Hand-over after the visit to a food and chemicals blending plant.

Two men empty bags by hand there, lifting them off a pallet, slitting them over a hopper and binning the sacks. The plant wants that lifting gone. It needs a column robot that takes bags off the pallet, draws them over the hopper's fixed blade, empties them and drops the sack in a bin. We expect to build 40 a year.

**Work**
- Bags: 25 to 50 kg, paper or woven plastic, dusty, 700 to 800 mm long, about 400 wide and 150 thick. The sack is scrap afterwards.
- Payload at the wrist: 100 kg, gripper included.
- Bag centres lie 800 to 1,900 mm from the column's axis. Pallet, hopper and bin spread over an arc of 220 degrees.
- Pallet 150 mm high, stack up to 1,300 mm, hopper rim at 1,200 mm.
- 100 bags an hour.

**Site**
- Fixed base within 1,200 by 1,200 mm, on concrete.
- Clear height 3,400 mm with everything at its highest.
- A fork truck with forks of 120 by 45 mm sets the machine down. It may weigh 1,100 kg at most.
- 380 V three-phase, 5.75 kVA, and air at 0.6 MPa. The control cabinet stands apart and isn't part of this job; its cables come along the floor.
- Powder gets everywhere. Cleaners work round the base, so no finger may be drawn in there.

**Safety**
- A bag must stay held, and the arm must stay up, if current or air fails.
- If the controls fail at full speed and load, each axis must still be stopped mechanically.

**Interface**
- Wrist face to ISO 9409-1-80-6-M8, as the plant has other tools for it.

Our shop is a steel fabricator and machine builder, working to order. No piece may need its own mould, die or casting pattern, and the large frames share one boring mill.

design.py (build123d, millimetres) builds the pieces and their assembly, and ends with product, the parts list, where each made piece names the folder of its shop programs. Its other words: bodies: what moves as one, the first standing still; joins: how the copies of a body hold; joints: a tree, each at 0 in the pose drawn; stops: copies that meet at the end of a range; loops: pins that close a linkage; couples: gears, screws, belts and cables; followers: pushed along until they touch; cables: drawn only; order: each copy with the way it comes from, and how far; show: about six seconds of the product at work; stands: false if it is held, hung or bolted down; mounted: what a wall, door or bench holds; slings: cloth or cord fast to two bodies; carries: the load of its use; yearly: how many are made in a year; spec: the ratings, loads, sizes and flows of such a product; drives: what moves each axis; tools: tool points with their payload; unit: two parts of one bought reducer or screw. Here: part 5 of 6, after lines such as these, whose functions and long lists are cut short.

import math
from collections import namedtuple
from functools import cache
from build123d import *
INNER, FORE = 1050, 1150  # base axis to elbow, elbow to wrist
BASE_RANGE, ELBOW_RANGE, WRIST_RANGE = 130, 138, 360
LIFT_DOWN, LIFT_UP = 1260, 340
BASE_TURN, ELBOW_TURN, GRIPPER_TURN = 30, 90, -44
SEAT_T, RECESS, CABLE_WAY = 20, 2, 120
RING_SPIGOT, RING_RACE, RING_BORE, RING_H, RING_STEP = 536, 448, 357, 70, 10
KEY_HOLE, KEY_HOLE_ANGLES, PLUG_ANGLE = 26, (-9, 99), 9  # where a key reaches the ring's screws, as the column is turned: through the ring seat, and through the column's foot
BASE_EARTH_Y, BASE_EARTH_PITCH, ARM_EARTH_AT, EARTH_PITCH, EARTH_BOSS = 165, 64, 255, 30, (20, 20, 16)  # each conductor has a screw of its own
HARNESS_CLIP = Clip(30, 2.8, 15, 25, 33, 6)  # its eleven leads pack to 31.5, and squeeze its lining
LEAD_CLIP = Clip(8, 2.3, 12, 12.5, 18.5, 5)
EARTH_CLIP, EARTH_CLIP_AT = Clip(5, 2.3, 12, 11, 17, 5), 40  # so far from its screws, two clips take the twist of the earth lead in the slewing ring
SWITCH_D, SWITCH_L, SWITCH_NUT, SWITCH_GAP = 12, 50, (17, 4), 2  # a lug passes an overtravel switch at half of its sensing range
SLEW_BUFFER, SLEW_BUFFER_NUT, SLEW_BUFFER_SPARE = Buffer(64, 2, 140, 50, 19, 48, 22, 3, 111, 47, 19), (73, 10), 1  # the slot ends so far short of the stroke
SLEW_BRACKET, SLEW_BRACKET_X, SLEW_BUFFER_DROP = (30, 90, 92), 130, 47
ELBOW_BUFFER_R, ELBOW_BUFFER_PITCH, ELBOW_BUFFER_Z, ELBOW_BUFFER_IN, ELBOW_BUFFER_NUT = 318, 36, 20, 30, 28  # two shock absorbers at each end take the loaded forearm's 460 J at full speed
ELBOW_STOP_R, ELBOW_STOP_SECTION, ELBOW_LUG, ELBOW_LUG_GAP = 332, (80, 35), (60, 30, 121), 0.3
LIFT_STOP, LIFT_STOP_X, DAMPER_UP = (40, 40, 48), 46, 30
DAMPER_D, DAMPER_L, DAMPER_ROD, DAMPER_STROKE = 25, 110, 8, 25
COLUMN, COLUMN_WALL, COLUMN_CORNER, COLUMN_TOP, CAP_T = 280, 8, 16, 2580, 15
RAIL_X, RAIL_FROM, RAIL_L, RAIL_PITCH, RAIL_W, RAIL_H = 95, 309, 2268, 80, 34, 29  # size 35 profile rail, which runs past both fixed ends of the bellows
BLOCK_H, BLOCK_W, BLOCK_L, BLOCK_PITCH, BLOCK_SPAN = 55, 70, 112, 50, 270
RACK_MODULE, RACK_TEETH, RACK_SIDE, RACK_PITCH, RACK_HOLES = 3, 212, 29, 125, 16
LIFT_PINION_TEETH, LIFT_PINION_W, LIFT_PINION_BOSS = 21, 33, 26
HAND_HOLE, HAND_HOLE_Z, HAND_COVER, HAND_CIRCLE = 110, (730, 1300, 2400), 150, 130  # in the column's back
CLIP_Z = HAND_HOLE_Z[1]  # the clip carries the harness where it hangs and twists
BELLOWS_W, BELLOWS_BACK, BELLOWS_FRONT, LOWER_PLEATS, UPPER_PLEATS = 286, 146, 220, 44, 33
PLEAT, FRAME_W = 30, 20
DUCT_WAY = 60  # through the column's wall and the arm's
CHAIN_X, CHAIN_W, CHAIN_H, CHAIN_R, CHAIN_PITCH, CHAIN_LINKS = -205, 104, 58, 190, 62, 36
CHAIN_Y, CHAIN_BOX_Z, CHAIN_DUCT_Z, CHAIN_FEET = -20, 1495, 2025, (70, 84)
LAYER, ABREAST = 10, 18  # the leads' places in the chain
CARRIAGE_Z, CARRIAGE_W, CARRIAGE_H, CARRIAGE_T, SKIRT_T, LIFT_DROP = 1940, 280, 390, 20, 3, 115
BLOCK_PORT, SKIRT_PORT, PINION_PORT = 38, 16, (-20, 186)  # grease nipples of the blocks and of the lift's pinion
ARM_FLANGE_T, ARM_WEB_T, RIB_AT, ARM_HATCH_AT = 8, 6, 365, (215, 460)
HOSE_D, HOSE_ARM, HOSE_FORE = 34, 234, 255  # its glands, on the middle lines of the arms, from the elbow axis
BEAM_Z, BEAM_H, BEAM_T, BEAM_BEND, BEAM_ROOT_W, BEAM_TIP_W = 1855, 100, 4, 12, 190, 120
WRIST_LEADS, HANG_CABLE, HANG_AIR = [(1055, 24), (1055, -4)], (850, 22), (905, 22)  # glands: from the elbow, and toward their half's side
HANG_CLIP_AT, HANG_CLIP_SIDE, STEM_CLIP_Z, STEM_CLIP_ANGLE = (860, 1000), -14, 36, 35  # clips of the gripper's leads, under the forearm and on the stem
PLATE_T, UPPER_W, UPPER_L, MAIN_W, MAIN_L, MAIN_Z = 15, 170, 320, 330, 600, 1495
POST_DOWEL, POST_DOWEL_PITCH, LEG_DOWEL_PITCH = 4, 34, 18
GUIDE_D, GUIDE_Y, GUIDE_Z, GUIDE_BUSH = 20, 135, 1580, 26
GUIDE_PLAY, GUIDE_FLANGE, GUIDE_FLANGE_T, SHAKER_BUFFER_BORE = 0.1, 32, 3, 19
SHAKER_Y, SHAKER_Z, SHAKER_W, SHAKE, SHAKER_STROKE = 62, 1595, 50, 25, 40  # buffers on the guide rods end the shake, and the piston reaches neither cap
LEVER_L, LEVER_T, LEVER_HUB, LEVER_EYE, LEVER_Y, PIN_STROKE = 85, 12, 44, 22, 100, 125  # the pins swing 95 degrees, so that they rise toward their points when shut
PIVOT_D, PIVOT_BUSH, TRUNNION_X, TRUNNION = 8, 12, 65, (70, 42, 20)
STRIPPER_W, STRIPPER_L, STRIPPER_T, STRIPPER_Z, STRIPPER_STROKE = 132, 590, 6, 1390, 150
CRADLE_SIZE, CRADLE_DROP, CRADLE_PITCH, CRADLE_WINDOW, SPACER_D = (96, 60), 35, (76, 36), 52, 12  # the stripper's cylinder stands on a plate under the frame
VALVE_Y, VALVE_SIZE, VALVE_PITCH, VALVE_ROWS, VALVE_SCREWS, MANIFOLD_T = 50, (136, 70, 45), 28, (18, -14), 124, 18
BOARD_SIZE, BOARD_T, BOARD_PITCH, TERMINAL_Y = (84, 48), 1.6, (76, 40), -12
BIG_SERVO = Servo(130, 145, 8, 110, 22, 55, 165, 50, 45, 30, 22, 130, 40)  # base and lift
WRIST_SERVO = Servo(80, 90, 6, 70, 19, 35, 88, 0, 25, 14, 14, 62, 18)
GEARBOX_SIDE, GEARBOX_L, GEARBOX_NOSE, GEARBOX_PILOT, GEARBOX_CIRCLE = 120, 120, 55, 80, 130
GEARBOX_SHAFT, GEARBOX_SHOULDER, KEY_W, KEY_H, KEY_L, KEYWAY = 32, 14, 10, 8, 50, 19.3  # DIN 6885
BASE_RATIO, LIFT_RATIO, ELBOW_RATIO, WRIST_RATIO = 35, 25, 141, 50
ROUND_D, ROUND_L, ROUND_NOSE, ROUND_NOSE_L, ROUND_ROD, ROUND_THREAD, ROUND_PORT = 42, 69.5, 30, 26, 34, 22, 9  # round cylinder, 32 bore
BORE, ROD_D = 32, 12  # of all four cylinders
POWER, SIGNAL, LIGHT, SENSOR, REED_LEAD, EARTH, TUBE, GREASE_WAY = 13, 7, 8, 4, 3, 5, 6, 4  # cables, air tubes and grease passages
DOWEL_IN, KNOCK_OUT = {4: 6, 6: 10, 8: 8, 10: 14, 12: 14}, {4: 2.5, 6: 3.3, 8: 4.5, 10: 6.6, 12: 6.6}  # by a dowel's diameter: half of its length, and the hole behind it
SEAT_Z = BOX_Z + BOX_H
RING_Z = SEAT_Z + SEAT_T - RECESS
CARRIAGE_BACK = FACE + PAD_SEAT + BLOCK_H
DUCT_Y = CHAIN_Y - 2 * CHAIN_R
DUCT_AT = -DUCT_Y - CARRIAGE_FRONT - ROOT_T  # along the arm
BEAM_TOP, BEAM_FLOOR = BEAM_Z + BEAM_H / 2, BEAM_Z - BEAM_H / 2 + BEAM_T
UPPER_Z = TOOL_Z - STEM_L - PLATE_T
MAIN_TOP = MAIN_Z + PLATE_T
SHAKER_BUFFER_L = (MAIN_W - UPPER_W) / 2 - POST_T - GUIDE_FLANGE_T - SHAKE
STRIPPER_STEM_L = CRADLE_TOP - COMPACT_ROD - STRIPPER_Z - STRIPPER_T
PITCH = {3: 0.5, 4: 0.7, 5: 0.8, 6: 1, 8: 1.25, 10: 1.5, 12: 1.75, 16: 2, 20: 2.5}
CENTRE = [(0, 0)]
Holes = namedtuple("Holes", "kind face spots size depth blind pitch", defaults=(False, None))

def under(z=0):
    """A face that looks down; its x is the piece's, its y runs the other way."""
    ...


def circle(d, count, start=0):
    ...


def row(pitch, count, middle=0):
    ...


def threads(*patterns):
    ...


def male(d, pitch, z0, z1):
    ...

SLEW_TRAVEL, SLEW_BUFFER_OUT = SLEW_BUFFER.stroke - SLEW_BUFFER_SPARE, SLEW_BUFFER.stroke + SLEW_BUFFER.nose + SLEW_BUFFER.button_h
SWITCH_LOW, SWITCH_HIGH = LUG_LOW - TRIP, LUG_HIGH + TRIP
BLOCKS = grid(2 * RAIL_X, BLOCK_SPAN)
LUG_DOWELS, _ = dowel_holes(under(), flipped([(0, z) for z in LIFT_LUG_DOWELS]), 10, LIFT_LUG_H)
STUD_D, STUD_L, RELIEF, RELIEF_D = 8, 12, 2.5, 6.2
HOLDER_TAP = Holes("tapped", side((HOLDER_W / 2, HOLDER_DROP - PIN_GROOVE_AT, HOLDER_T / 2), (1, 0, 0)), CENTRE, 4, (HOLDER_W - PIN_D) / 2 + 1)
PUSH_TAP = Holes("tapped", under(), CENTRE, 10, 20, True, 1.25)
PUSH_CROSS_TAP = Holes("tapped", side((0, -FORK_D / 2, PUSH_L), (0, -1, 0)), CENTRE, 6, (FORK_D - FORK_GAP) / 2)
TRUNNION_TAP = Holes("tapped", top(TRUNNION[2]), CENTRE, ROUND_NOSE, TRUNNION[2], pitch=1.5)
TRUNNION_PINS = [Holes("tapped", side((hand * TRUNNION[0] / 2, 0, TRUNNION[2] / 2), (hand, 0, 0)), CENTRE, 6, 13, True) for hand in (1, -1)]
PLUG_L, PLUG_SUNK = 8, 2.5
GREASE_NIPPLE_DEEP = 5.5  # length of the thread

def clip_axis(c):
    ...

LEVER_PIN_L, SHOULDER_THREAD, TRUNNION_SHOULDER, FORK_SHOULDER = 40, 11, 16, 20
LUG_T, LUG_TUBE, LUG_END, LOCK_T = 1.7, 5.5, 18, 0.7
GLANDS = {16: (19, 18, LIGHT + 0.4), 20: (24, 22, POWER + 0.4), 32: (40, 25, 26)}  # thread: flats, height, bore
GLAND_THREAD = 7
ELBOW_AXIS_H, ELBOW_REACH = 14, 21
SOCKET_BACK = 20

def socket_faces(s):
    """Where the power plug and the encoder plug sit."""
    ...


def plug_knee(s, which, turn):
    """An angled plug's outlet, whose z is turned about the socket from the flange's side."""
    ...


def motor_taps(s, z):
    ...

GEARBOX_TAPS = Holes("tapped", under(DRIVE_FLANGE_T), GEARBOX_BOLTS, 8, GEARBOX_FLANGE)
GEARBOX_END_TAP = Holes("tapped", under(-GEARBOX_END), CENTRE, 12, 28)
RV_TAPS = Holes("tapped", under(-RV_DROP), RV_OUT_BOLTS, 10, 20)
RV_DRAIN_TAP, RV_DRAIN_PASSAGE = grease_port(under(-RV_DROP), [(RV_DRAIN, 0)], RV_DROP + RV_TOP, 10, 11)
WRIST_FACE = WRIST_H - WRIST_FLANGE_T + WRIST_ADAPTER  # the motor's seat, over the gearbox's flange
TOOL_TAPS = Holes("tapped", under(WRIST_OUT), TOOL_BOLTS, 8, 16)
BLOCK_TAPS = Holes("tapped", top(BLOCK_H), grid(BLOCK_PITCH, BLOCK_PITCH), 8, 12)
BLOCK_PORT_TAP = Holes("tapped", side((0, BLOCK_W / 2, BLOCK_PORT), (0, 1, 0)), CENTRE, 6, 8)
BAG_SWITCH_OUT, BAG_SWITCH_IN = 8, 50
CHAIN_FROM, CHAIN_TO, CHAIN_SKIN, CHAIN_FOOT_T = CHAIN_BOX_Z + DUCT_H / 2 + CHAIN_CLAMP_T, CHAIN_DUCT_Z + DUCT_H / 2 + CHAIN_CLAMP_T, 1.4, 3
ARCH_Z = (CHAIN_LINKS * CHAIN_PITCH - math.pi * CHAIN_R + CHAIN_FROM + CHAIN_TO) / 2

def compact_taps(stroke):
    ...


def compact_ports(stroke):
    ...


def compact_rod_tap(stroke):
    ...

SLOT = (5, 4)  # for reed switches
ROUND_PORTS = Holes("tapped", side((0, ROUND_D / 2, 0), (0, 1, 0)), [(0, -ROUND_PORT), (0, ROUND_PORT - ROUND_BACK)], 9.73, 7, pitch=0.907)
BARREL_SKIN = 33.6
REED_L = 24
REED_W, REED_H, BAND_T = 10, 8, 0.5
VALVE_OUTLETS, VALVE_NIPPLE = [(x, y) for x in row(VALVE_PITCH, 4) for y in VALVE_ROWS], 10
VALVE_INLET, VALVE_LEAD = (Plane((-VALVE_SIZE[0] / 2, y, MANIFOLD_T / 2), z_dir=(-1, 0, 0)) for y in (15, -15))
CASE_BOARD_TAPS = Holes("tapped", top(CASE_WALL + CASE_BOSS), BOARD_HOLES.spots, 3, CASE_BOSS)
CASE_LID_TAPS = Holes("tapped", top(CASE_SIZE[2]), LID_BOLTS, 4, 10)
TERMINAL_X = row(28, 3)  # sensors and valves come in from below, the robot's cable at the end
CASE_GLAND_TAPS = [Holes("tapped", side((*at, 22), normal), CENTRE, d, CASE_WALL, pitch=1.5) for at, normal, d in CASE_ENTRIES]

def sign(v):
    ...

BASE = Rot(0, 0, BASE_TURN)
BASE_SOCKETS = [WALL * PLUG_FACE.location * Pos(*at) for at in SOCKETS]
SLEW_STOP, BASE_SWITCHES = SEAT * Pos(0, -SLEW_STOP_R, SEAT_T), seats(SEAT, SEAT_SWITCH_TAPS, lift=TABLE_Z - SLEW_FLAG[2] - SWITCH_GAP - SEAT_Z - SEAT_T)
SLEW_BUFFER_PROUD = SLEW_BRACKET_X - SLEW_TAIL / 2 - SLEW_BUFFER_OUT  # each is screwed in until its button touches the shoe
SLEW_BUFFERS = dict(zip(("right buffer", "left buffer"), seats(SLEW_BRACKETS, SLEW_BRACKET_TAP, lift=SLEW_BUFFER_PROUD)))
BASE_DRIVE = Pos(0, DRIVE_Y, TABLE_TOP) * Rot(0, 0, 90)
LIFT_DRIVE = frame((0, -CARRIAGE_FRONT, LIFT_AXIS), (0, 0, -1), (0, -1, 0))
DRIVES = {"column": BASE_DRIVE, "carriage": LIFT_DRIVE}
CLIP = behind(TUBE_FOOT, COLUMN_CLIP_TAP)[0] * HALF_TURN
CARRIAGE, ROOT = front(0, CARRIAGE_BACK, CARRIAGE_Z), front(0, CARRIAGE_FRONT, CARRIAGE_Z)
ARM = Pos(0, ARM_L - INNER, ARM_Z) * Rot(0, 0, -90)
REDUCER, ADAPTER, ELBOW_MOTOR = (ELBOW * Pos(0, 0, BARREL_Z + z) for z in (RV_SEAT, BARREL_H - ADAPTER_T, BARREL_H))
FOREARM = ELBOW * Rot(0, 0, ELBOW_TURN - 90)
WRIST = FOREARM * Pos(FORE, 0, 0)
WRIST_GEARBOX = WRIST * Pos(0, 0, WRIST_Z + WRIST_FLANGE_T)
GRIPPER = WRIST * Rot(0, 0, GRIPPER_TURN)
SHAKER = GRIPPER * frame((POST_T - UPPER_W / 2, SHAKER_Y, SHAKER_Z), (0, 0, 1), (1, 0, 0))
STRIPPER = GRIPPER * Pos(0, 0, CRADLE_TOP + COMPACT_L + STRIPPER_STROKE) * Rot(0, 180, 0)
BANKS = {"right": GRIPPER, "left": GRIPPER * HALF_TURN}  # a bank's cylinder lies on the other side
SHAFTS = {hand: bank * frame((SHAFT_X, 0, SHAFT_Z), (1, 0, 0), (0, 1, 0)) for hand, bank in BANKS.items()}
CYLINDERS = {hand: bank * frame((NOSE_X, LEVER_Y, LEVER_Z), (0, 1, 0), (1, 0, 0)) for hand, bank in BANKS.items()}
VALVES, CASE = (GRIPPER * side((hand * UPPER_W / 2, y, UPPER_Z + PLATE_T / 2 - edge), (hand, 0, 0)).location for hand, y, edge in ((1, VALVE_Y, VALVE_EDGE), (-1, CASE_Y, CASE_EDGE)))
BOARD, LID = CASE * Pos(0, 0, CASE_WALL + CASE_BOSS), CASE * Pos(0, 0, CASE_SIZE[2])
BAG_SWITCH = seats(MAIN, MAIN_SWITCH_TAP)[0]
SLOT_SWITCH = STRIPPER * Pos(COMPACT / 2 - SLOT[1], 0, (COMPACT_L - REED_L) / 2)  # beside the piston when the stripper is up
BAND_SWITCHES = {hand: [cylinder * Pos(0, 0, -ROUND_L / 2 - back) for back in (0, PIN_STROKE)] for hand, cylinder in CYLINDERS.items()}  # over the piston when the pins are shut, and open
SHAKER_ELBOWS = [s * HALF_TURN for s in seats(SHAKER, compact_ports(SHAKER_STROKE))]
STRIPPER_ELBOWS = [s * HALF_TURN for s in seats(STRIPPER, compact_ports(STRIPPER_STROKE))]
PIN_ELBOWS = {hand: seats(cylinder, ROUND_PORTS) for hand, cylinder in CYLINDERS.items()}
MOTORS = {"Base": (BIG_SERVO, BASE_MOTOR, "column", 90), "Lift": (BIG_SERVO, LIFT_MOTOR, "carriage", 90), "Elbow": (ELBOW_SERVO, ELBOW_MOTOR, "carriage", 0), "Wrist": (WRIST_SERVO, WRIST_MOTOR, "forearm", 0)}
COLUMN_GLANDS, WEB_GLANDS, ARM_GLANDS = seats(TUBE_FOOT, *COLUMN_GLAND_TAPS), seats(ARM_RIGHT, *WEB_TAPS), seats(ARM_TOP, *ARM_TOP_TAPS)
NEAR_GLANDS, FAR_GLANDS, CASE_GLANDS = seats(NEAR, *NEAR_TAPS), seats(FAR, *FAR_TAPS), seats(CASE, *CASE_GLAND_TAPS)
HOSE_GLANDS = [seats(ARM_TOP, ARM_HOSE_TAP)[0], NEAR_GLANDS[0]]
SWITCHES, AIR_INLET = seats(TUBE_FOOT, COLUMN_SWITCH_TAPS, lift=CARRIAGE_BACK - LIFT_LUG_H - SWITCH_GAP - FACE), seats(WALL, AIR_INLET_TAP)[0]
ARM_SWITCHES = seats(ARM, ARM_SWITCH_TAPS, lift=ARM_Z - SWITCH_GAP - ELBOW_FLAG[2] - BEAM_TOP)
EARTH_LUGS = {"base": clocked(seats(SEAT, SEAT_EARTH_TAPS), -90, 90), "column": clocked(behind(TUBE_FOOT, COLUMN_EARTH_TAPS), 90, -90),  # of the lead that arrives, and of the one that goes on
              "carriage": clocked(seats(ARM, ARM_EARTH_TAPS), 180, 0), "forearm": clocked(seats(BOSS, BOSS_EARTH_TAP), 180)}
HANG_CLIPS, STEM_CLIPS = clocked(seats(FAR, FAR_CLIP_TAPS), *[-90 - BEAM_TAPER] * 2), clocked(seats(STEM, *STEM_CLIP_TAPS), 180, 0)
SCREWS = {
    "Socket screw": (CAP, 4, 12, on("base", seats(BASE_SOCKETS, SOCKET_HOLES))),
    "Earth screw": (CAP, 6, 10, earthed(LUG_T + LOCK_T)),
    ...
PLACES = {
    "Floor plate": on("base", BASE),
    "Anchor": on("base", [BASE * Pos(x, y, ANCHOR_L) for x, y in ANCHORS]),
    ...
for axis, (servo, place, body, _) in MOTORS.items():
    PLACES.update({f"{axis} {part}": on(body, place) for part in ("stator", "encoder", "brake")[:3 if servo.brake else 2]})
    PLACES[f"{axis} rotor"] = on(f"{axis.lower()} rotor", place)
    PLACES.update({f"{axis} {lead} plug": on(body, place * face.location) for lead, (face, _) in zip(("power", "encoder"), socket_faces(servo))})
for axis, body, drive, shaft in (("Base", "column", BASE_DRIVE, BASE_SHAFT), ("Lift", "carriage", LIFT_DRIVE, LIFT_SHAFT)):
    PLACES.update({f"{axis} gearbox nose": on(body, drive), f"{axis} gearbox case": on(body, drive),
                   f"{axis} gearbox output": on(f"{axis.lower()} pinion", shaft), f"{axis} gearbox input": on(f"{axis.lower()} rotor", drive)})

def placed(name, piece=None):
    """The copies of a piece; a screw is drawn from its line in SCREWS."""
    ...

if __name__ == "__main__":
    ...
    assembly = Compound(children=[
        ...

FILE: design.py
        *placed("Box screw"),  # Box screw
        *placed("Board screw"),  # Board screw
        *placed("Lid screw"),  # Lid screw
    ])


# ================================================================ cables and air lines
HERE, RUBBER, BLUE, GREEN = Location(), "black rubber", "#2a62c8 plastic", "#9bbf2a plastic"
HOSE_RISE, HOSE_FALL, HOSE_SWEEP = 285, 140, [(-105, -135, 2375), (570, -100, 2260)]  # the hose's loop over the elbow
LOOP_OUT, LOOP_BEND, QUARTER, SENSOR_RING = 140, 42, 5, 6.8  # the air tubes' loops; the leads' places in the hose and in the sensors' gland
BUNDLE = {(1.5, 1): (9, 2), (0.5, 1): (4, 11), (1, 0): (2.5, -3.5), (0, 0): (0, 2), (1.5, -1): (9.5, -7.5), (0.5, -1): (4, -11)}  # a lead's place in the chain, and in its half of the harness clip
CLIP_RUN, SPREAD, DUCT_BEND, LUG_WAY = 60, 2.5, 40, 42  # the bundle opens out below the clip; in the forearm its leads pass the lug so far from the middle
LEAD_BEND = 25  # of the gripper's cable and air tube at their clips
SPARE_LOOP = [(775, 45, 1690, 110), (765, 45, 1505, 62), (775, -90, 1505, 62), (790, -90, 1710, 80)]
CABLE_BOW, AIR_BOW = [(-100, 175, 60), (45, 175, 50)], [(-150, 215, 80), (15, 215, 60)]  # corners from the wrist's axis, and their radii: 460 of cable and 570 of tube, of which a whole turn takes 415 and 530
LEAD_X, LEAD_Z, LEAD_RISE = MAIN_W / 2 + 13, MAIN_TOP + 14, 45  # the sensors' leads go round the main plate's edge and over it
ON_PLATE, UNDER_BEAM = UPPER_Z + PLATE_T + LIGHT / 2 + 1, BEAM_Z - BEAM_H / 2 - clip_axis(LEAD_CLIP)
LANE_Z, EARTH_LANE = 80, (-42, 22)  # where the leads turn up into the slewing ring
GREASE_OUT = GEARBOX_SHOULDER + LIFT_PINION_BOSS + LIFT_PINION_W / 2 - CARRIAGE_T  # from the carriage's back to the middle of the pinion's teeth


def via(body, place, *corners):
    """Corners of a cable's way on one body, as (x, y, z) or (x, y, z, bend radius) from a place."""
    return [(body, (place * Pos(*c[:3])).position, c[3] if len(c) > 3 else None) for c in corners]


def cable(d, finish, corners):
    """Straight runs between the corners, rounded at each; a point that has a direction for its radius is passed that way."""
    points = [p for _, p, _ in corners]
    ways = [(b - a).normalized() for a, b in zip(points, points[1:])]
    through = []
    for (body, p, radius), a, b in zip(corners, ways[:1] + ways, ways + ways[-1:]):
        if isinstance(radius, Vector):
            a = b = radius
            radius = None
        reach = (radius or 3.4 * d) * math.tan(math.acos(min(a.dot(b), 1)) / 2)
        through += [[body, list(p - a * reach), list(a)], [body, list(p + b * reach), list(b)]] if reach > 1 else [[body, list(p), list(b)]]
    return {"d": d, "finish": finish, "through": through}


def through_gland(body, gland, before, after):
    """Along a gland's axis, from inside to outside."""
    return via(body, gland, (0, 0, -before), (0, 0, after))


def into_plug(axis, which, run):
    servo, place, body, turn = MOTORS[axis]
    return via(body, place * socket_faces(servo)[which][0].location * plug_knee(servo, which, turn), (0, 0, servo.drop + run), (0, 0, servo.drop))


def pole(socket, x, y=0):
    return BASE_SOCKETS[socket] * Pos(x, y, -SOCKET_BACK)


def from_base(start, lane, up_to):
    """From the back of a socket to a lane in the middle of the slewing ring, where the harness twists."""
    low = LANE_Z + 0.7 * (BASE.inverse() * Pos(*lane)).position.Y  # the far lanes pass under the near ones
    return via("base", start, (0, 0, 0), (0, 0, -45)) + via("base", HERE, (*lane, low), (*lane, SEAT_Z + 5)) + via("column", HERE, (*lane, up_to))


def in_clip(place, c):
    """On a clip's axis, which is y."""
    return place * Pos(-c.leg, 0, clip_axis(c))


def into_lug(body, which, run):
    return via(body, EARTH_LUGS[body][which], (LUG_END + run, 0, LUG_TUBE / 2), (LUG_END, 0, LUG_TUBE / 2))


def clipped_lug(body, which):
    """Through the clip before an earth lug."""
    height = clip_axis(EARTH_CLIP)
    return via(body, EARTH_LUGS[body][which], (EARTH_CLIP_AT + 20, 0, height), (EARTH_CLIP_AT - 8, 0, height)) + into_lug(body, which, 3)


def into_switch(body, switch, run):
    return via(body, switch, (0, 0, -SWITCH_L - run), (0, 0, -SWITCH_L))


def in_bundle(place, layer, spread=1):
    x, y = BUNDLE[abs(place), layer]
    return spread * x * sign(place), spread * y


def through_chain(place, layer, turn_at):
    """Through the column's clip, through the chain and its two clamps in one of three layers, and along the duct to a corner in the arm."""
    across, out = ABREAST * place, LAYER * layer
    x, r, drop = CHAIN_X + across, CHAIN_R + out, 0.6 * across
    rising, falling = CHAIN_Y + out, DUCT_Y - out
    held = in_clip(CLIP, HARNESS_CLIP).position + Vector(in_bundle(place, layer))
    return (via("column", Pos(held), (0, 0, -CLIP_RUN), (0, 0, CLIP_RUN / 2 - out / 4, DUCT_BEND))
            + via("column", HERE, (held.X + across / 2, rising, CHAIN_BOX_Z + drop, DUCT_BEND), (x, rising, CHAIN_BOX_Z + drop, DUCT_BEND), (x, rising, CHAIN_FROM + CHAIN_PITCH))
            + via("carriage", HERE, (x, rising, ARCH_Z + r, r - 1), (x, falling, ARCH_Z + r, r - 1), (x, falling, CHAIN_DUCT_Z + drop, DUCT_BEND), (turn_at, falling, CHAIN_DUCT_Z + drop)))


def to_arm(start, place, layer, turn_at):
    return from_base(start, in_bundle(place, layer, SPREAD), HAND_HOLE_Z[0]) + through_chain(place, layer, turn_at)


def hose_loop(dx=0, dy=0):
    start, end = (gland * Pos(0, 0, GLANDS[32][1]) for gland in HOSE_GLANDS)
    curve = Edge.make_bezier(*[p.position for p in (start, start * Pos(0, 0, HOSE_RISE), *[FOREARM * Pos(*at) for at in HOSE_SWEEP], end * Pos(0, 0, HOSE_FALL), end)])
    loop, across = [], Vector(1, 0, 0)
    for k in range(7):
        along = curve.tangent_at(k / 6)
        across = (across - along * across.dot(along)).normalized()
        loop.append(("carriage" if k < 3 else "forearm", curve.position_at(k / 6) + across * dx + along.cross(across) * dy, along))
    return loop


def through_hose(place, layer):
    """Through the hose, in one of its four quarters or in its middle, and past the lug in the forearm."""
    loop = hose_loop(2 * place * QUARTER, layer * QUARTER)
    before, after = Pos(loop[0][1]), Pos(loop[-1][1])
    x, y, _ = (FOREARM.inverse() * after).position
    z = BEAM_Z + 2 * (x - HOSE_FORE) if layer else BEAM_FLOOR + EARTH_BOSS[2] + LUG_TUBE / 2
    passing = [(at, sign(round(y, 3)) * LUG_WAY, z) for at in row(ELBOW_LUG[0], 2, ELBOW_BUFFER_R)]
    return via("carriage", before, (0, 0, -100 + 20 * place + 6 * layer if layer else -130)) + loop + via("forearm", FOREARM, (x, y, z), *passing)


def to_forearm(start, place, layer):
    return to_arm(start, place, layer, 2 * place * QUARTER - LAYER * layer) + through_hose(place, layer)


def round_stem(which, bow):
    """In a level bow over the gripper to a clip on the stem, and down through it onto the upper plate; the cable lies over the air tube."""
    x, y, z = in_clip(STEM_CLIPS[which], LEAD_CLIP).position
    level = z + LEAD_CLIP.width / 2 + LEAD_BEND + (LIGHT + 1) * (1 - which)
    return via("forearm", WRIST, *[(a, b, level, r) for a, b, r in bow]) + via("wrist", HERE, (x, y, level, LEAD_BEND), (x, y, ON_PLATE, LEAD_BEND))


def into_box(k, dx=0, dy=0, run=65, inside=6):
    """Through a gland of the junction box to a terminal of the board."""
    return via("wrist", CASE_GLANDS[k], (dx, dy, run), (dx, dy, -inside)) + via("wrist", BOARD, (TERMINAL_X[k] + dx, TERMINAL_Y - 3, BOARD_T + 8 + dy))

def sensor_lead(k, corners):
    """From a switch of the gripper to its own hole in the gland, with slack for the shaking."""
    return cable(REED_LEAD, RUBBER, corners + into_box(0, *circle(SENSOR_RING, 6)[k], CASE_GLANDS[0].position.Z - LEAD_Z - REED_LEAD * k))


def grip_lead(k, hand, which, *corners):
    """The two leads of a cylinder leave their switches toward each other and rise side by side."""
    toward, switch, y = 2 * which - 1, BAND_SWITCHES[hand][which], (BARREL_SKIN + REED_H) / 2
    x = LEAD_X + 2 * SENSOR * which
    turn = abs((GRIPPER.inverse() * switch).position.X) - x
    return sensor_lead(k, via(f"{hand} cylinder", switch, (0, y, toward * REED_L / 2), (0, y, turn)) + via("frame", BANKS[hand], (-x, LEVER_Y, LEAD_Z + LEAD_RISE - REED_LEAD * k)) + via("frame", GRIPPER, *corners))


def base_switch_lead(start, switch, corner, run):
    return cable(SENSOR, RUBBER, via("base", start, (0, 0, 0), (0, 0, -22)) + via("base", BASE, corner) + into_switch("base", switch, run))


def elbow_switch_lead(start, hand, switch):
    return cable(SENSOR, RUBBER, to_arm(start, hand, 0, 40 * hand) + via("carriage", ARM, (DUCT_AT, 45 * hand, 45)) + into_switch("carriage", switch, 20))


def air_line(outlet, body, elbow, low, *corners):
    """From a valve round a loop, which takes up the shaking, and in at low, a y and a height, to a cylinder's elbow."""
    x, y = VALVE_OUTLETS[outlet]
    nipple, mouth = VALVES * Pos(x, y, VALVE_SIZE[2] + VALVE_NIPPLE), elbow * Pos(ELBOW_REACH, 0, ELBOW_AXIS_H)
    far = (GRIPPER.inverse() * nipple).position.X + LOOP_OUT + y
    return cable(TUBE, BLUE, via("wrist", nipple, (0, 0, 0), (0, 0, LOOP_OUT + y, LOOP_BEND)) + via("wrist" if body == "wrist" else "frame", GRIPPER, (far, *low, LOOP_BEND), *corners)
                 + via(body, mouth, (0, 0, 0)))


def ahead(elbow, run):
    """In the gripper's frame, a corner in line with an elbow's mouth."""
    return tuple((GRIPPER.inverse() * elbow * Pos(ELBOW_REACH + run, 0, ELBOW_AXIS_H)).position)


# Supply: the cabinet (5.75 kVA, 380 V three-phase) stands by itself and is left out, with its isolator, a breaker for each drive, the braking resistor, the 24 V fuse and the air's filter, regulator and dump valve; its cables end at the base's two sockets.
#   motor power, 220 V from four servo drives, by the power socket's twelve 40 A poles: base 7.5 A, lift 10 A and elbow 8.5 A (4 x 2.5 + 2 x 0.75 mm2 each), wrist 4.5 A (4 x 0.75 mm2); three times that for a second, 30 A at most
#   brakes, 24 V 0.8 A each from the drives' brake outputs, by six of its eight 16 A poles: base, lift and elbow, each by the 0.75 mm2 pair in its power cable
#   earth, from its earth contact: 6 mm2 to a screw in the base, and from screw to screw on to column, inner arm and forearm, on faces that are masked from paint; the arm's root earths the carriage by its bare seat and six M12; each motor has its cable's fourth core
#   stop: the buttons on cabinet and console make all drives brake, and the safety relay opens the contactors 0.6 s later; an overtravel switch opens them at once, and they stay open until the relay is reset; that drops the three brakes, shorts the wrist motor through its dynamic brake and cuts the valves' 24 V
#   encoders, 5 V 0.2 A each from their drives: four screened cables from the signal socket
#   sensors and valves, 24 V 2 A from the cabinet's supply, by the signal socket: a lead to each of the six overtravel switches (base, lift, elbow), and one cable to the gripper board for four outputs (shut, open, shake, strip) and four inputs (both banks shut, both open, stripper up, bag there)
#   air, 0.6 MPa: one 8 mm tube from the inlet to the valve block, and a pair of 6 mm tubes to each of the four cylinders; without current the pins stay as they are and the stripper rises between them, without air a non-return valve keeps the grip, and the block's knob lets that air off
#   each lead in the chain but the earth has a plug behind the column's middle cover and one behind the arm's first, and each motor's lead is wired to its plug after it has passed its gland; the plugs behind the covers aren't drawn
#   the fork loops come off once the machine is set down, as the gripper would hit them before the elbow's shock absorbers are home
CABLES = [
    # earth: socket to base, base to column, column to inner arm, inner arm to forearm
    cable(EARTH, GREEN, via("base", pole(0, 36, 9), (0, 0, 0), (0, 0, -15)) + into_lug("base", 0, 32)),
    cable(EARTH, GREEN, clipped_lug("base", 1)[::-1] + via("base", BASE, (-BASE_EARTH_PITCH / 2, 75, SEAT_Z - 22)) + via("base", HERE, (*EARTH_LANE, SEAT_Z - 22), (*EARTH_LANE, SEAT_Z + 5))
          + via("column", HERE, (*EARTH_LANE, SWITCH_LOW), (EARTH_LANE[0], -60, SWITCH_LOW + 100)) + clipped_lug("column", 0)),
    cable(EARTH, GREEN, into_lug("column", 1, 25)[::-1] + via("column", HERE, (4, -15, HAND_HOLE_Z[0] + 90)) + through_chain(0, 0, -EARTH_PITCH / 2) + into_lug("carriage", 0, 40)),
    cable(EARTH, GREEN, into_lug("carriage", 1, 15)[::-1] + via("carriage", ARM, (RIB_AT - 20, EARTH_PITCH / 2, 45), (RIB_AT + 25, EARTH_PITCH / 2, 45)) + through_hose(0, 0) + into_lug("forearm", 0, 30)),
    # base motor: power, encoder
    cable(POWER, RUBBER, from_base(pole(0, -28), (32, 30), COLUMN_GLANDS[0].position.Z) + through_gland("column", COLUMN_GLANDS[0], 30, 55) + into_plug("Base", 0, 33)),
    cable(SIGNAL, RUBBER, from_base(pole(1, -21, 8), (0, 45), COLUMN_GLANDS[1].position.Z) + through_gland("column", COLUMN_GLANDS[1], 50, 70) + into_plug("Base", 1, 45)),
    # overtravel switches: lift, base, elbow
    cable(SENSOR, RUBBER, from_base(pole(1, 7, -8), (0, -45), SWITCH_LOW) + into_switch("column", SWITCHES[0], 25)),
    cable(SENSOR, RUBBER, from_base(pole(1, -35, -8), (48, 0), HAND_HOLE_Z[0]) + via("column", HERE, (80, 0, CLIP_Z), (80, 0, SWITCH_HIGH)) + into_switch("column", SWITCHES[1], 25)),
    base_switch_lead(pole(1, 35, 8), BASE_SWITCHES[0], (-20, 100, 125), 20),
    base_switch_lead(pole(1, -7, -8), BASE_SWITCHES[1], (-55, 140, 96), 35),
    elbow_switch_lead(pole(1, 21, -8), -1, ARM_SWITCHES[0]),
    elbow_switch_lead(pole(1, 7, 8), 1, ARM_SWITCHES[1]),
    # grease from the carriage's nipple to the lift's pinion
    cable(GREASE_WAY, "white plastic", via("carriage", CARRIAGE * Pos(*PINION_PORT), (0, 0, 0), (0, 0, -GREASE_OUT), (0, RACK_MODULE * (LIFT_PINION_TEETH + 2) / 2 - LIFT_DROP - PINION_PORT[1], -GREASE_OUT))),
    # lift motor
    cable(POWER, RUBBER, to_arm(pole(0, -10), 1.5, 1, -60) + through_gland("carriage", WEB_GLANDS[0], 45, 85) + into_plug("Lift", 0, 15)),
    cable(SIGNAL, RUBBER, to_arm(pole(1, -21, -8), 1.5, -1, -40) + via("carriage", ARM, (DUCT_AT + 45, 5, 122), (DUCT_AT + 110, 25, 122)) + through_gland("carriage", WEB_GLANDS[1], 45, 75) + into_plug("Lift", 1, 40)),
    # elbow motor
    cable(POWER, RUBBER, to_arm(pole(0, 24), -1.5, 1, -25) + through_gland("carriage", ARM_GLANDS[0], 85, 24) + into_plug("Elbow", 0, 10)),
    cable(SIGNAL, RUBBER, to_arm(pole(1, 35, -8), -1.5, -1, 25) + through_gland("carriage", ARM_GLANDS[1], 85, 24) + into_plug("Elbow", 1, 10)),
    # wrist motor
    cable(LIGHT, RUBBER, to_forearm(pole(0, 8), 0.5, 1) + through_gland("forearm", NEAR_GLANDS[1], 36, 30) + into_plug("Wrist", 0, 14)),
    cable(SIGNAL, RUBBER, to_forearm(pole(1, -35, 8), 0.5, -1) + through_gland("forearm", NEAR_GLANDS[2], 32, 30) + into_plug("Wrist", 1, 45)),
    # gripper: signals and air reach it at the stem, above all that turns with it; their clips there face the elbow at the middle of the wrist's range, and their bows wind onto the stem for a whole turn each way
    cable(LIGHT, RUBBER, to_forearm(pole(1, -7, 8), -0.5, 1) + through_gland("forearm", FAR_GLANDS[0], 50, 35) + via("forearm", FOREARM, *SPARE_LOOP)
          + via("forearm", FOREARM, *[(x + run, HANG_CLIP_SIDE, UNDER_BEAM, LEAD_BEND) for x, run in zip(HANG_CLIP_AT, (-35, 35))]) + round_stem(0, CABLE_BOW)
          + via("wrist", GRIPPER, (-45, 125, ON_PLATE), (-107, 125, ON_PLATE)) + into_box(1, run=35, inside=20)),
    cable(LIGHT, BLUE, to_forearm(AIR_INLET * Pos(0, 0, -GLAND_THREAD), -0.5, -1) + through_gland("forearm", FAR_GLANDS[1], 36, 20) + round_stem(1, [(HANG_AIR[0] - FORE, HANG_AIR[1], 35), *AIR_BOW])
          + via("wrist", GRIPPER, (-25, -125, ON_PLATE), (125, -125, ON_PLATE)) + via("wrist", VALVES * VALVE_INLET.location, (0, 0, 30), (0, 0, VALVE_NIPPLE))),
    cable(HOSE_D, "black plastic", hose_loop()),
    # valves and sensors to the junction box
    cable(SIGNAL, RUBBER, via("wrist", VALVES * VALVE_LEAD.location, (0, 0, VALVE_NIPPLE), (0, 0, 55)) + via("wrist", GRIPPER, (94, -73, 1541)) + into_box(2)),
    sensor_lead(4, via("frame", SLOT_SWITCH, (SLOT[1], 0, REED_L), (SLOT[1], 0, REED_L + 25)) + via("frame", GRIPPER, (-60, -10, 1540))),
    sensor_lead(1, via("frame", BAG_SWITCH, (0, 0, -BAG_SWITCH_IN), (0, 0, -BAG_SWITCH_IN - 25)) + via("frame", GRIPPER, (-175, -25, 1570), (-175, -25, 1527))),
    grip_lead(3, "right", 0, (-125, 50, 1560)),
    grip_lead(2, "right", 1, (-135, 45, 1560)),
    grip_lead(5, "left", 0, (110, -92, 1530), (-100, -92, 1524)),
    grip_lead(0, "left", 1, (110, -102, 1524), (-110, -102, 1524)),
    # valves to the stripper, the left and the right pins, and the shaker
    air_line(0, "frame", STRIPPER_ELBOWS[1], (-38, 1468), ahead(STRIPPER_ELBOWS[1], 40)),
    air_line(1, "frame", STRIPPER_ELBOWS[0], (-38, 1545), (110, -38, 1545), ahead(STRIPPER_ELBOWS[0], 40)),
    air_line(2, "left cylinder", PIN_ELBOWS["left"][0], (-10, 1463), ahead(PIN_ELBOWS["left"][0], 50)),
    air_line(3, "left cylinder", PIN_ELBOWS["left"][1], (10, 1455), ahead(PIN_ELBOWS["left"][1], 35)),
    air_line(4, "right cylinder", PIN_ELBOWS["right"][0], (42, 1484), ahead(PIN_ELBOWS["right"][0], 37)),
    air_line(5, "right cylinder", PIN_ELBOWS["right"][1], (32, 1472), (-170, 32, 1472), ahead(PIN_ELBOWS["right"][1], 47)),
    air_line(6, "wrist", SHAKER_ELBOWS[1], (100, 1540), ahead(SHAKER_ELBOWS[1], 28)),
    air_line(7, "wrist", SHAKER_ELBOWS[0], (100, 1528), ahead(SHAKER_ELBOWS[0], 40)),
]


# ================================================================ the product
STEEL, ALU, STAINLESS = "mild steel S235", "aluminium 6061-T6", "stainless steel 304"
WHITE, GREY, BLACK, ORANGE = "#e6e1d6 paint", "#303034 paint", "black paint", "#f0401c paint"
MADE = [
    (STEEL, GREY, "Floor plate, Foot plate, Base wall, Plug wall, Ring seat, Slew bracket, Hatch cover, Carriage, Carriage skirt, Chain box, Chain duct, Arm root, Arm bottom, Arm top, Arm left, Arm right, Arm rib, Elbow barrel, Elbow stop"),
    (STEEL, WHITE, "Turntable, Slew lug, Slew flag, Drum guard, Nose guard, Nose floor, Column foot, Column, Column cap, Column cover, Gusset, Front gusset, Fork loop, Rail pad, Rack pad, Lift stop, Bellows bar"),
    (STEEL, BLACK, "Bellows frame, Bellows box"),
    (STEEL, ORANGE, "Elbow hub, Hub cover, Near channel, Far channel, Wrist hub, Elbow lug, Elbow flag, Earth boss, Forearm cover"),
    (STEEL, "blackened steel", "Lift lug, End washer, Slew stop, Slew shoe"),
    ("alloy steel 42CrMo4", "steel", "Base pinion, Lift pinion"),
    (ALU, "aluminium", "Drive flange, Motor adapter, Upper plate, Main plate, Cradle, Hanger, Upright, Shaker bracket, Drive post, Leg, Cheek, Stripper plate, Pin holder, Trunnion"),
    (STAINLESS, "stainless steel", "Stem, Guide rod, Stripper rod, Stripper stem, Pin shaft, Lever, Push rod"),
    ("stainless steel 420", "stainless steel", "Pin"),
    ("FR4", "green plastic", "Gripper board"),
]
PIECES = {name: {"folder": name.lower().replace(" ", "_"), "material": material, "finish": finish} for material, finish, names in MADE for name in names.split(", ")}
PIECES["Stripper stem"]["threads"] = male(STUD_D, PITCH[STUD_D], STRIPPER_STEM_L + RELIEF, STRIPPER_STEM_L + STUD_L)
PIECES["Trunnion"]["threads"], PIECES["Push rod"]["threads"] = threads(TRUNNION_TAP, *TRUNNION_PINS), threads(PUSH_TAP, PUSH_CROSS_TAP)
PIECES["Forearm cover"]["folder"] = PIECES["Hatch cover"]["folder"]
PIECES["Pin holder"]["threads"] = threads(HOLDER_TAP)
PIECES.update({name: {"bought": f"{standard} M{d}x{length}"} for name, (standard, d, length, _) in SCREWS.items()})
for name in ("Arm screw", "Block screw", "Flange screw", "Motor screw", "Loop screw", "Earth screw"):
    PIECES[name]["finish"] = "zinc steel"
PIECES.update({name: {"bought": standard} for name, standard in {
    "Anchor": "ROD M20x80", "Anchor washer": "ISO7089 M20", "Anchor nut": "ISO4032 M20", "Column washer": "ISO7089 M16", "Flange washer": "ISO7089 M10", "Rod nut": "ISO4035 M10x1.25",
    "Column dowel": "ISO2338 12x28", "Arm dowel": "ISO2338 10x28", "Lug dowel": "ISO2338 10x28", "Post dowel": "ISO2338 4x12", "Tool dowel": "ISO2338 8x16", "Plate dowel": "ISO2338 6x20", "Sealing washer": "NYLON M5",
    "Bearing outer ring": "BEARING 6003", "Bearing inner ring": "BEARING 6003", "O-ring": "ORING 155x3"}.items()})


def buy(bought, material, *parts):
    """One catalogue item; each part is (piece, finish, grams, threads)."""
    for name, finish, grams, *taps in parts:
        PIECES[name] = {"bought": bought, "material": material, "finish": finish, "grams": grams, **({"threads": taps[0]} if taps else {})}


def coupling(face, d, is_male):
    """The thread of a plug's coupling nut."""
    return [{"male": is_male, "d": 0.7 * d, "pitch": 1, "from": list(face.origin), "to": list(face.from_local_coords((0, 0, 0.4 * d)))}]


DARK, NYLON = "black plastic", "PA6"
SERVOS = {"Base": ("1.5 kW 7.2 Nm 2000 rpm, 3000 at most, with 24 V 8 Nm brake", 9500), "Lift": ("2 kW 9.5 Nm 2000 rpm, 3000 at most, with 24 V 10 Nm brake", 11000), "Elbow": ("1.5 kW 4.8 Nm 3000 rpm, with 24 V 8 Nm brake", 6500), "Wrist": ("750 W 2.4 Nm 3000 rpm", 2900)}
for axis, (rating, grams) in SERVOS.items():
    servo = MOTORS[axis][0]
    power, encoder = socket_faces(servo)
    parts = [(f"{axis} stator", BLACK, 0.7 * grams, coupling(*power, True)), (f"{axis} rotor", "steel", 0.25 * grams), (f"{axis} encoder", DARK, 0.05 * grams, coupling(*encoder, True)), (f"{axis} brake", BLACK, 34 * servo.brake)]
    buy(f"AC servo motor 220 V, {servo.side} flange, {rating}, absolute encoder and thermal protector", "steel", *parts[:4 if servo.brake else 3])
    for lead, (_, d), poles in (("power", power, "three 30 A poles, earth and two brake poles" if servo.brake else "three 15 A poles and earth"), ("encoder", encoder, "nine poles")):
        buy(f"keyed servo {lead} plug, {servo.side} flange, {poles}", "zinc", (f"{axis} {lead} plug", DARK, 3 * d, coupling(Plane.XY, d, False)))
for axis, ratio in (("Base", BASE_RATIO), ("Lift", LIFT_RATIO)):
    buy(f"planetary gearbox, size 120, {ratio}:1, 3 arcmin, 330 Nm, 9 kN across its shaft", "steel", (f"{axis} gearbox nose", "aluminium", 3000, threads(GEARBOX_TAPS)), (f"{axis} gearbox case", BLACK, 3200, threads(motor_taps(BIG_SERVO, GEARBOX_L))),
        (f"{axis} gearbox output", "steel", 1700, threads(GEARBOX_END_TAP)), (f"{axis} gearbox input", "steel", 400))
buy(f"compact cycloidal reducer with main bearing, size 80, {ELBOW_RATIO}:1, 780 Nm, 1960 Nm at starts, 2150 Nm tilting", "steel", ("Elbow reducer case", "steel", 3600),
    ("Elbow reducer output", "steel", 5700, threads(RV_TAPS, RV_DRAIN_TAP)), ("Elbow reducer input", "steel", 800))
buy(f"planetary gearbox with output flange, size 110, {WRIST_RATIO}:1", "steel", ("Wrist gearbox case", "aluminium", 3300, threads(motor_taps(WRIST_SERVO, WRIST_FACE))),
    ("Wrist gearbox output", "steel", 2600, threads(TOOL_TAPS)), ("Wrist gearbox input", "steel", 300))
buy("crossed roller slewing bearing, outer gear m5 z112", "steel", ("Slewing outer ring", "steel", 32000), ("Slewing inner ring", "steel", 25000))
buy(f"linear guide, size 35 profile rail {RAIL_L} long with two ball blocks", "steel", ("Rail", "steel", 14290), ("Block", "steel", 1450, threads(BLOCK_TAPS, BLOCK_PORT_TAP)))
buy("hardened and ground gear rack m3, 29 x 29 x 2000", "steel", ("Rack", "steel", 11300))
for name, d, grams in (("Lug diamond pin", LUG_DOWELS.size, 14), ("Post diamond pin", POST_DOWEL, 1)):
    buy(f"hardened and ground diamond locating pin {d} x {2 * DOWEL_IN[d]}, shank p6, head f7", "steel", (name, "steel", grams))
buy("parallel key DIN 6885 A 10 x 8 x 50", "steel", ("Key", "steel", 30))
buy("large washer ISO7093 M8, 24 x 2", "steel", ("Guide washer", "zinc steel", 6))
buy("radial shaft seal 22 x 35 x 7", "rubber NBR", ("Shaft seal", "black rubber", 8))
buy(f"industrial shock absorber M{SLEW_BUFFER.d} x {SLEW_BUFFER.pitch}, stroke {SLEW_BUFFER.stroke}, 1700 J a stroke, hydraulic, adjustable for low speeds, with return spring", "steel",
    ("Slew buffer", "blackened steel", 2408, male(SLEW_BUFFER.d, SLEW_BUFFER.pitch, -SLEW_BUFFER.nose - SLEW_BUFFER.thread, -SLEW_BUFFER.nose)), ("Slew buffer rod", "chrome", 562))
PIECES["Slew buffer rod"]["material"] = "hardened steel"
buy(f"round lock nut M{SLEW_BUFFER.d} x {SLEW_BUFFER.pitch}, {SLEW_BUFFER_NUT[0]} x {SLEW_BUFFER_NUT[1]}", "steel",  # drawn without the notches for a hook spanner
    ("Slew buffer nut", "blackened steel", 85, threads(Holes("tapped", under(), CENTRE, SLEW_BUFFER.d, SLEW_BUFFER_NUT[1], pitch=SLEW_BUFFER.pitch))))
buy(f"high-energy hydraulic shock absorber M{DAMPER_D} x 1.5 with round lock nut, {DAMPER_STROKE} stroke, 230 J a stroke, 400 J in an emergency", "steel", ("Elbow buffer", "blackened steel", 320, male(DAMPER_D, 1.5, -ELBOW_BUFFER_IN, 0)))
buy(f"high-energy hydraulic shock absorber M{DAMPER_D} x 1.5 for low speeds, with lock nut, {DAMPER_STROKE} stroke, 230 J a stroke, 400 J in an emergency", "steel", ("Lift buffer", "blackened steel", 330, male(DAMPER_D, 1.5, -LIFT_STOP[1], 0)))
buy(f"polyurethane rubber sleeve {GUIDE_FLANGE} x {SHAKER_BUFFER_BORE} x {SHAKER_BUFFER_L:g}, 80 Shore A", "rubber", ("Shaker buffer", "black rubber", 21))  # its bore grips the guide rod
buy(f"aluminium spacer sleeve {GUIDE_D} x {GUIDE_FLANGE} x {SHAKE}", "aluminium", ("Buffer spacer", "aluminium", 33))
buy("grease nipple M6, DIN 71412 A, straight", "steel", ("Grease nipple", "zinc steel", 3.1, male(6, 1, -GREASE_NIPPLE_DEEP, 0)))
buy("sintered breather M6", "brass", ("Vent", "brass", 4, male(6, 1, -GREASE_NIPPLE_DEEP, 0)))
buy("taper screw plug DIN906 M10x1", "steel", ("Grease plug", "zinc steel", 3.9, male(10, 1, -PLUG_L, 0)))
buy(f"push-in rubber blanking plug for a {KEY_HOLE} hole", "rubber", ("Key hole plug", "white rubber", 3))
for name, c, grams in (("Harness clip", HARNESS_CLIP, 22), ("Lead clip", LEAD_CLIP, 6), ("Earth clip", EARTH_CLIP, 5)):
    buy(f"rubber-lined P-clip {c.d} x {c.width}, DIN 3016", "steel", (name, "zinc steel", grams))
for name, d in (("Slew grommet", CABLE_WAY), ("Duct grommet", DUCT_WAY)):
    buy(f"open rubber cable grommet for a {d} hole", "rubber", (name, "black rubber", d * d / 400))
buy("bare ring terminal 6 mm2, M6", "copper, tinned", ("Earth lug", "tin", 2))
buy("toothed lock washer DIN 6797 A, M6", "spring steel", ("Toothed washer", "zinc steel", 0.4))  # drawn pressed flat and without its teeth
buy("slotted spring pin ISO 8752 8 x 40, heavy duty", "spring steel", ("Lever pin", "blackened steel", 9))
for name, length in (("Trunnion screw", TRUNNION_SHOULDER), ("Fork screw", FORK_SHOULDER)):
    buy(f"shoulder screw 8 x {length}, M6, ISO 7379, 12.9", "steel", (name, "blackened steel", 14, male(6, 1, -SHOULDER_THREAD, 0)))
buy(f"aluminium round spacer M6 x {CRADLE_DROP}, plain, outside {SPACER_D}", "aluminium", ("Spacer", "aluminium", 8))
buy(f"inductive proximity switch M{SWITCH_D} x 1, flush, {2 * SWITCH_GAP} mm range, 24 V, normally closed", "brass", ("Overtravel switch", "chrome", 25, male(SWITCH_D, 1, -SWITCH_L, 0)))
buy(f"thin lock nut M{SWITCH_D} x 1, {SWITCH_NUT[0]} across flats", "brass", ("Switch nut", "chrome", 4, threads(Holes("tapped", under(), CENTRE, SWITCH_D, SWITCH_NUT[1], pitch=1))))
buy("heavy-duty modular bulkhead socket 16B, 400 V: three modules of four 40 A poles, one of eight 16 A poles, and earth", "aluminium", ("Power socket", "grey paint", 300))
buy("heavy-duty bulkhead socket 16B, 72 poles, 250 V 10 A", "aluminium", ("Signal socket", "grey paint", 240))
buy("bulkhead push-in air fitting M16 for 8 mm tube", "brass", ("Air inlet", "chrome", 30, male(16, 1.5, -GLAND_THREAD, 0)))
for name, d in (("Gland", 16), ("Power gland", 20)):
    buy(f"cable gland M{d} x 1.5", NYLON, (name, DARK, d / 2, male(d, 1.5, -GLAND_THREAD, 0)))
buy("cable gland M20 x 1.5 with an insert for six 3 mm leads", NYLON, ("Sensor gland", DARK, 10, male(20, 1.5, -GLAND_THREAD, 0)))
buy("swivel conduit gland M32 x 1.5", "brass", ("Hose gland", "chrome", 110, male(32, 1.5, -GLAND_THREAD, 0)))
for name, folds in (("Lower bellows", LOWER_PLEATS), ("Upper bellows", UPPER_PLEATS)):
    buy(f"pleated guideway bellows 286 x 74, {folds} folds {PLEAT} deep, each with a stiffener that rides on the rails, {53 * folds} open, {2 * folds} shut", "fabric", (name, "black fabric", 28 * folds))
buy("cable chain 100 x 55, radius 190, 36 links with end brackets", "PA6-GF30", ("Cable chain", DARK, 4600))
PIECES["Cable chain"]["flexible"] = True  # its links are stiff, and it bends at their pivots
buy("strain relief for a cable chain 100 x 55: split frame with two clamping screws and rubber jaws", "PA6-GF30", ("Chain clamp", DARK, 95), ("Clamp jaws", "black rubber", 70))
PIECES["Clamp jaws"]["material"] = "rubber NBR"
buy("tube end plug 120 x 80", "HDPE", ("Duct plug", DARK, 36))
buy("flanged sintered bronze bush 20 x 26 x 15", "sintered bronze", ("Guide bush", "bronze", 28))
buy("flanged sintered bronze bush 12 x 18 x 12", "sintered bronze", ("Stripper bush", "bronze", 15))
buy("flanged sintered bronze bush 8 x 12 x 12", "sintered bronze", ("Cheek bush", "bronze", 6))
buy("sintered bronze bush 8 x 12 x 12", "sintered bronze", ("Lever bush", "bronze", 5))
for body, rod, stroke, grams in (("Shaker cylinder", "Shaker rod", SHAKER_STROKE, 310), ("Stripper cylinder", "Stripper piston", STRIPPER_STROKE, 600)):
    buy(f"compact air cylinder ISO 21287, {BORE} x {stroke}, double acting, magnetic piston", "aluminium", (body, "aluminium", grams, threads(*compact_taps(stroke), compact_ports(stroke))), (rod, "steel", grams / 4, threads(compact_rod_tap(stroke))))
buy(f"round air cylinder {BORE} x {PIN_STROKE}, double acting, magnetic piston, nose M{ROUND_NOSE} x 1.5", "stainless steel", ("Pin cylinder", "stainless steel", 340, threads(ROUND_PORTS) + male(ROUND_NOSE, 1.5, 0, ROUND_NOSE_L)),
    ("Piston rod", "steel", 230, male(10, 1.25, ROUND_ROD, ROUND_ROD + ROUND_THREAD)))
buy("push-in swivel elbow G1/8 for 6 mm tube", "PBT-GF30", ("Air elbow", DARK, 12, male(9.73, 0.907, -6, 0)))
buy("valve terminal 24 V 1 W: two bistable 5/2 solenoid valves for the pins and two with spring return, throttled silencers, a non-return inlet and a hand bleed", "aluminium", ("Valve block", "aluminium", 840))
buy("reed switch 24 V for a round cylinder", NYLON, ("Grip switch", DARK, 10))
buy("band clip for a sensor on a 32 mm cylinder", STAINLESS, ("Switch band", "stainless steel", 3))
PIECES["Switch band"]["flexible"] = True
buy("reed switch 24 V with clamp screw for a cylinder's slot", NYLON, ("Stripper switch", DARK, 8))
buy("diffuse photoelectric switch M18 with lock nut, background suppressed at 300 mm, 24 V", "brass", ("Bag switch", "chrome", 60, male(18, 1, -BAG_SWITCH_IN, 0)))
buy("junction box 110 x 70 x 46 with threaded inserts, gasket and clear lid, IP65", "PC", ("Junction box", "#b8b8b4 plastic", 95, threads(CASE_BOARD_TAPS, CASE_LID_TAPS, *CASE_GLAND_TAPS)), ("Junction lid", "clear", 36))


def each(names, body=None):
    """The copies of these pieces, or those of them on one body."""
    return [f"{name}-{k}" for name in names.split(", ") for k, (where, _) in enumerate(PLACES[name], 1) if body in (None, where)]


def place_of(copy):
    name, k = copy.rsplit("-", 1)
    return PLACES[name][int(k) - 1][1]


def spot(place, x=0, y=0, z=0):
    return list((place * Pos(x, y, z)).position)


def way(place, x=0, y=0, z=1):
    return list(Vector(spot(place, x, y, z)) - place.position)


def joined(how, names, *hosts):
    return [[copy, host, how] for copy in each(names) for host in hosts]


def paired(how, copies, hosts):
    """Shares the copies out among the hosts, in their order."""
    return [[copy, hosts[k * len(hosts) // len(copies)], how] for k, copy in enumerate(copies)]


BODIES = {body: [copy for name in PLACES for copy in each(name, body)] for body in dict.fromkeys(body for places in PLACES.values() for body, _ in places)}

JOINS = (  # the welds are MAG fillets, and TIG on the nose guard
    joined("weld", "Base wall, Plug wall", "Foot plate-1", "Ring seat-1") + joined("weld", "Base wall", "Plug wall-1") + joined("weld", "Nose floor", "Nose guard-1")
    + joined("weld", "Slew bracket", "Ring seat-1") + joined("weld", "Slew lug, Slew flag", "Turntable-1")  # all round: legs of 8 on the brackets, 10 on the lug and 5 on the flag
    + joined("weld", "Elbow stop", "Arm bottom-1") + joined("weld", "Elbow lug, Elbow flag", "Near channel-1") + joined("weld", "Elbow lug, Earth boss", "Far channel-1")
    + joined("weld", "Column foot, Column cap, Gusset, Front gusset, Rail pad, Rack pad, Lift stop, Chain box", "Column-1") + joined("weld", "Gusset, Front gusset, Bellows bar", "Column foot-1")
    + joined("weld", "Arm bottom, Arm top, Arm left, Arm right", "Arm root-1", "Elbow barrel-1") + joined("weld", "Arm left, Arm right", "Arm bottom-1", "Arm top-1")
    + joined("weld", "Arm rib", "Arm bottom-1") + joined("weld", "Chain duct", "Arm left-1")
    + joined("weld", "Near channel, Far channel", "Elbow hub-1", "Wrist hub-1") + joined("weld", "Near channel", "Far channel-1")
    + joined("glue", "Lower bellows", "Bellows frame-1", "Bellows frame-3") + joined("glue", "Upper bellows", "Bellows frame-2", "Bellows frame-4")
    + paired("press", each("Slew grommet, Duct grommet"), each("Ring seat, Turntable, Column, Arm left"))
    # a dowel is tapped in at m6 in H7, and what keeps it there is the step at each of its ends
    + joined("press", "Column dowel", "Turntable-1") + joined("press", "Arm dowel, Lug dowel, Lug diamond pin", "Carriage-1") + joined("press", "Tool dowel", "Wrist gearbox output-1") + joined("press", "Plate dowel", "Stem-1")
    + paired("press", each("Post dowel, Post diamond pin", "wrist"), each("Upper plate")) + paired("press", each("Post dowel, Post diamond pin", "frame"), each("Main plate"))
    # bushes, seal, tube plugs, grommets and spring pins are sold oversize for their holes and drawn as fitted
    + joined("press", "Shaft seal", "Motor adapter-1") + joined("press", "Key hole plug", "Column foot-1") + joined("press", "Stripper bush", "Main plate-1") + paired("press", each("Duct plug"), each("Chain box, Chain duct"))
    + [join for copies, hosts in (("Guide bush", "Hanger"), ("Cheek bush", "Cheek"), ("Lever bush", "Lever"), ("Lever pin", "Lever"), ("Bearing outer ring", "Leg"), ("Shaker buffer", "Guide rod"))
       for join in paired("press", each(copies), each(hosts))]
    + paired("press", each("Bearing inner ring"), each("Pin shaft")) + joined("clamp", "Stripper switch", "Stripper cylinder-1")
    + paired("clamp", each("Switch band"), each("Pin cylinder")) + paired("clamp", each("Switch band"), each("Grip switch"))
)


def joint(name, kind, parent, child, place, axis=(0, 0, 1), span=None):
    return {"name": name, "type": kind, "on": parent, "moves": child, "at": spot(place), "axis": way(place, *axis), **({"range": span} if span else {})}


def about(middle, swing):
    return [middle - swing, middle + swing]


JOINTS = [
    joint("base", "hinge", "base", "column", Pos(0, 0, RING_Z + RING_H / 2), span=about(BASE_TURN, BASE_RANGE)),
    joint("lift", "slide", "column", "carriage", Pos(0, -CARRIAGE_BACK, CARRIAGE_Z), span=[-LIFT_DOWN, LIFT_UP]),
    joint("elbow", "hinge", "carriage", "forearm", REDUCER, span=about(-ELBOW_TURN, ELBOW_RANGE)),
    joint("wrist", "hinge", "forearm", "wrist", WRIST_GEARBOX, span=about(-GRIPPER_TURN, WRIST_RANGE)),
    joint("base pinion", "hinge", "column", "base pinion", BASE_DRIVE),
    joint("lift pinion", "hinge", "carriage", "lift pinion", LIFT_DRIVE),
    *[joint(f"{axis.lower()} rotor", "hinge", body, f"{axis.lower()} rotor", place) for axis, (_, place, body, _) in MOTORS.items()],
    joint("shake", "slide", "wrist", "frame", SHAKER, span=[0, SHAKE]),
    joint("strip", "slide", "frame", "stripper", STRIPPER, span=[0, STRIPPER_STROKE]),
    joint("slew stop", "slide", "base", "slew stop", SLEW_STOP, (1, 0, 0), about(0, SLEW_TRAVEL)),  # greased; the lug moves it only beyond the base's range, and the absorbers' springs centre it
    *[joint(body, "slide", "base", body, place, (0, 0, -1), [0, SLEW_BUFFER.stroke]) for body, place in SLEW_BUFFERS.items()],
]
for hand in BANKS:
    JOINTS += [joint(f"{hand} grip", "slide", f"{hand} cylinder", f"{hand} rod", CYLINDERS[hand], span=[0, PIN_STROKE]),
               joint(f"{hand} trunnion", "hinge", "frame", f"{hand} cylinder", CYLINDERS[hand] * Pos(0, 0, TRUNNION[2] / 2), (1, 0, 0)),
               joint(f"{hand} pins", "hinge", "frame", f"{hand} pins", SHAFTS[hand])]


def put(copies, direction=(0, 0, 1), travel=100):
    return [{"put": each(copies) if isinstance(copies, str) else copies, "from": list(direction), "travel": travel}]


def bring(copies, *moves):
    """By several straight moves, from its place outward."""
    return [{"put": each(copies) if isinstance(copies, str) else copies, "path": [list(move) for move in moves]}]


def lay(names, direction=(0, 0, 1), body=None):
    """One copy after the other."""
    return [step for copy in each(names, body) for step in put([copy], direction)]


def push(names, body=None, axis=(0, 0, 1), travel=50):
    """Each copy comes in along its own axis; those that are parallel go in one step."""
    steps = {}
    for copy in each(names, body) if isinstance(names, str) else names:
        steps.setdefault((copy.rsplit("-", 1)[0], tuple(round(v, 6) + 0 for v in way(place_of(copy), *axis))), []).append(copy)
    return [step for (name, direction), copies in steps.items() for step in put(copies, direction, SCREWS[name][2] + 12 if name in SCREWS else travel)]


def group(name, direction, *steps, travel=200):
    """Built aside, then brought in as one."""
    return [{"group": name, "steps": [step for run in steps for step in run]}, *put([f"@{name}"], direction, travel)]


def motor(axis):
    """It goes onto its gear's input, whose clamping hub is then tightened."""
    servo, place, _, _ = MOTORS[axis]
    screws = each("Wrist motor screw") if axis == "Wrist" else each("Motor screw")[4 * list(MOTORS).index(axis):][:4]
    return put(", ".join(f"{axis} {part}" for part in ("stator", "rotor", "encoder", "brake")[:4 if servo.brake else 3]), way(place)) + push(screws)


def plugs(axis):
    return push(f"{axis} power plug, {axis} encoder plug")


def geared(axis):
    """A planetary gearbox takes its flange, key, pinion and end washer on the bench; the pinion goes in through the spigot's bore, and the flange is turned until the mesh is right."""
    body, host = f"{axis.lower()} pinion", MOTORS[axis][2]
    return group(f"{axis.lower()} drive", way(DRIVES[host]), put(", ".join(f"{axis} gearbox {part}" for part in ("nose", "case", "output", "input"))), push("Drive flange", host, BACK, 100), push(f"{axis} gearbox screw"),
                 push("Key", body, RIGHT), push(f"{axis} pinion", None, BACK, 80), push("End washer, Pinion screw", body)) + push("Flange washer, Flange screw", host) + motor(axis) + plugs(axis)


def slew_buffer(k):
    """It comes up between the brackets and is screwed outward into its own, and its nut follows over the button; the first one's rod is pushed home to let the second pass."""
    place, below = place_of(f"Slew buffer-{k}"), (0, 0, -200)
    aside = {"aside": {"Slew buffer rod-1": way(place, z=SLEW_TRAVEL)}} if k > 1 else {}
    unit = bring([f"Slew buffer-{k}", f"Slew buffer rod-{k}"], way(place, z=SLEW_BUFFER.length - SLEW_BUFFER_PROUD + 2), below)
    return [{**unit[0], **aside}] + bring([f"Slew buffer nut-{k}"], way(place, z=SLEW_BRACKET_X), below)


def rail_screws():
    """The blocks are slid along to get at the screws under them."""
    covered = [copy for copy in each("Rail screw")[:-RACK_HOLES] if any(abs(place_of(copy).position.Z - CARRIAGE_Z - z) < BLOCK_L / 2 + 8 for _, z in BLOCKS)]
    return push([copy for copy in each("Rail screw") if copy not in covered]) + [{**push(covered)[0], "aside": dict.fromkeys(each("Block"), [0, 0, BLOCK_SPAN / 2])}]


def earth_screws(body):
    """Through the hand hole over them."""
    return [step for name in ("Earth lug", "Toothed washer", "Earth screw") for step in put(each(name, body), way(EARTH_LUGS[body][0]), 300)]


def loop_screw(copy):
    """It comes in at the fork loop's open side, as the spanner does."""
    place = place_of(copy)
    return bring([copy], way(place, z=40), (0, COLUMN * sign(place.position.Y), 0))


def opened(copy):
    return [{"put": [copy], "in_place": "opened"}]
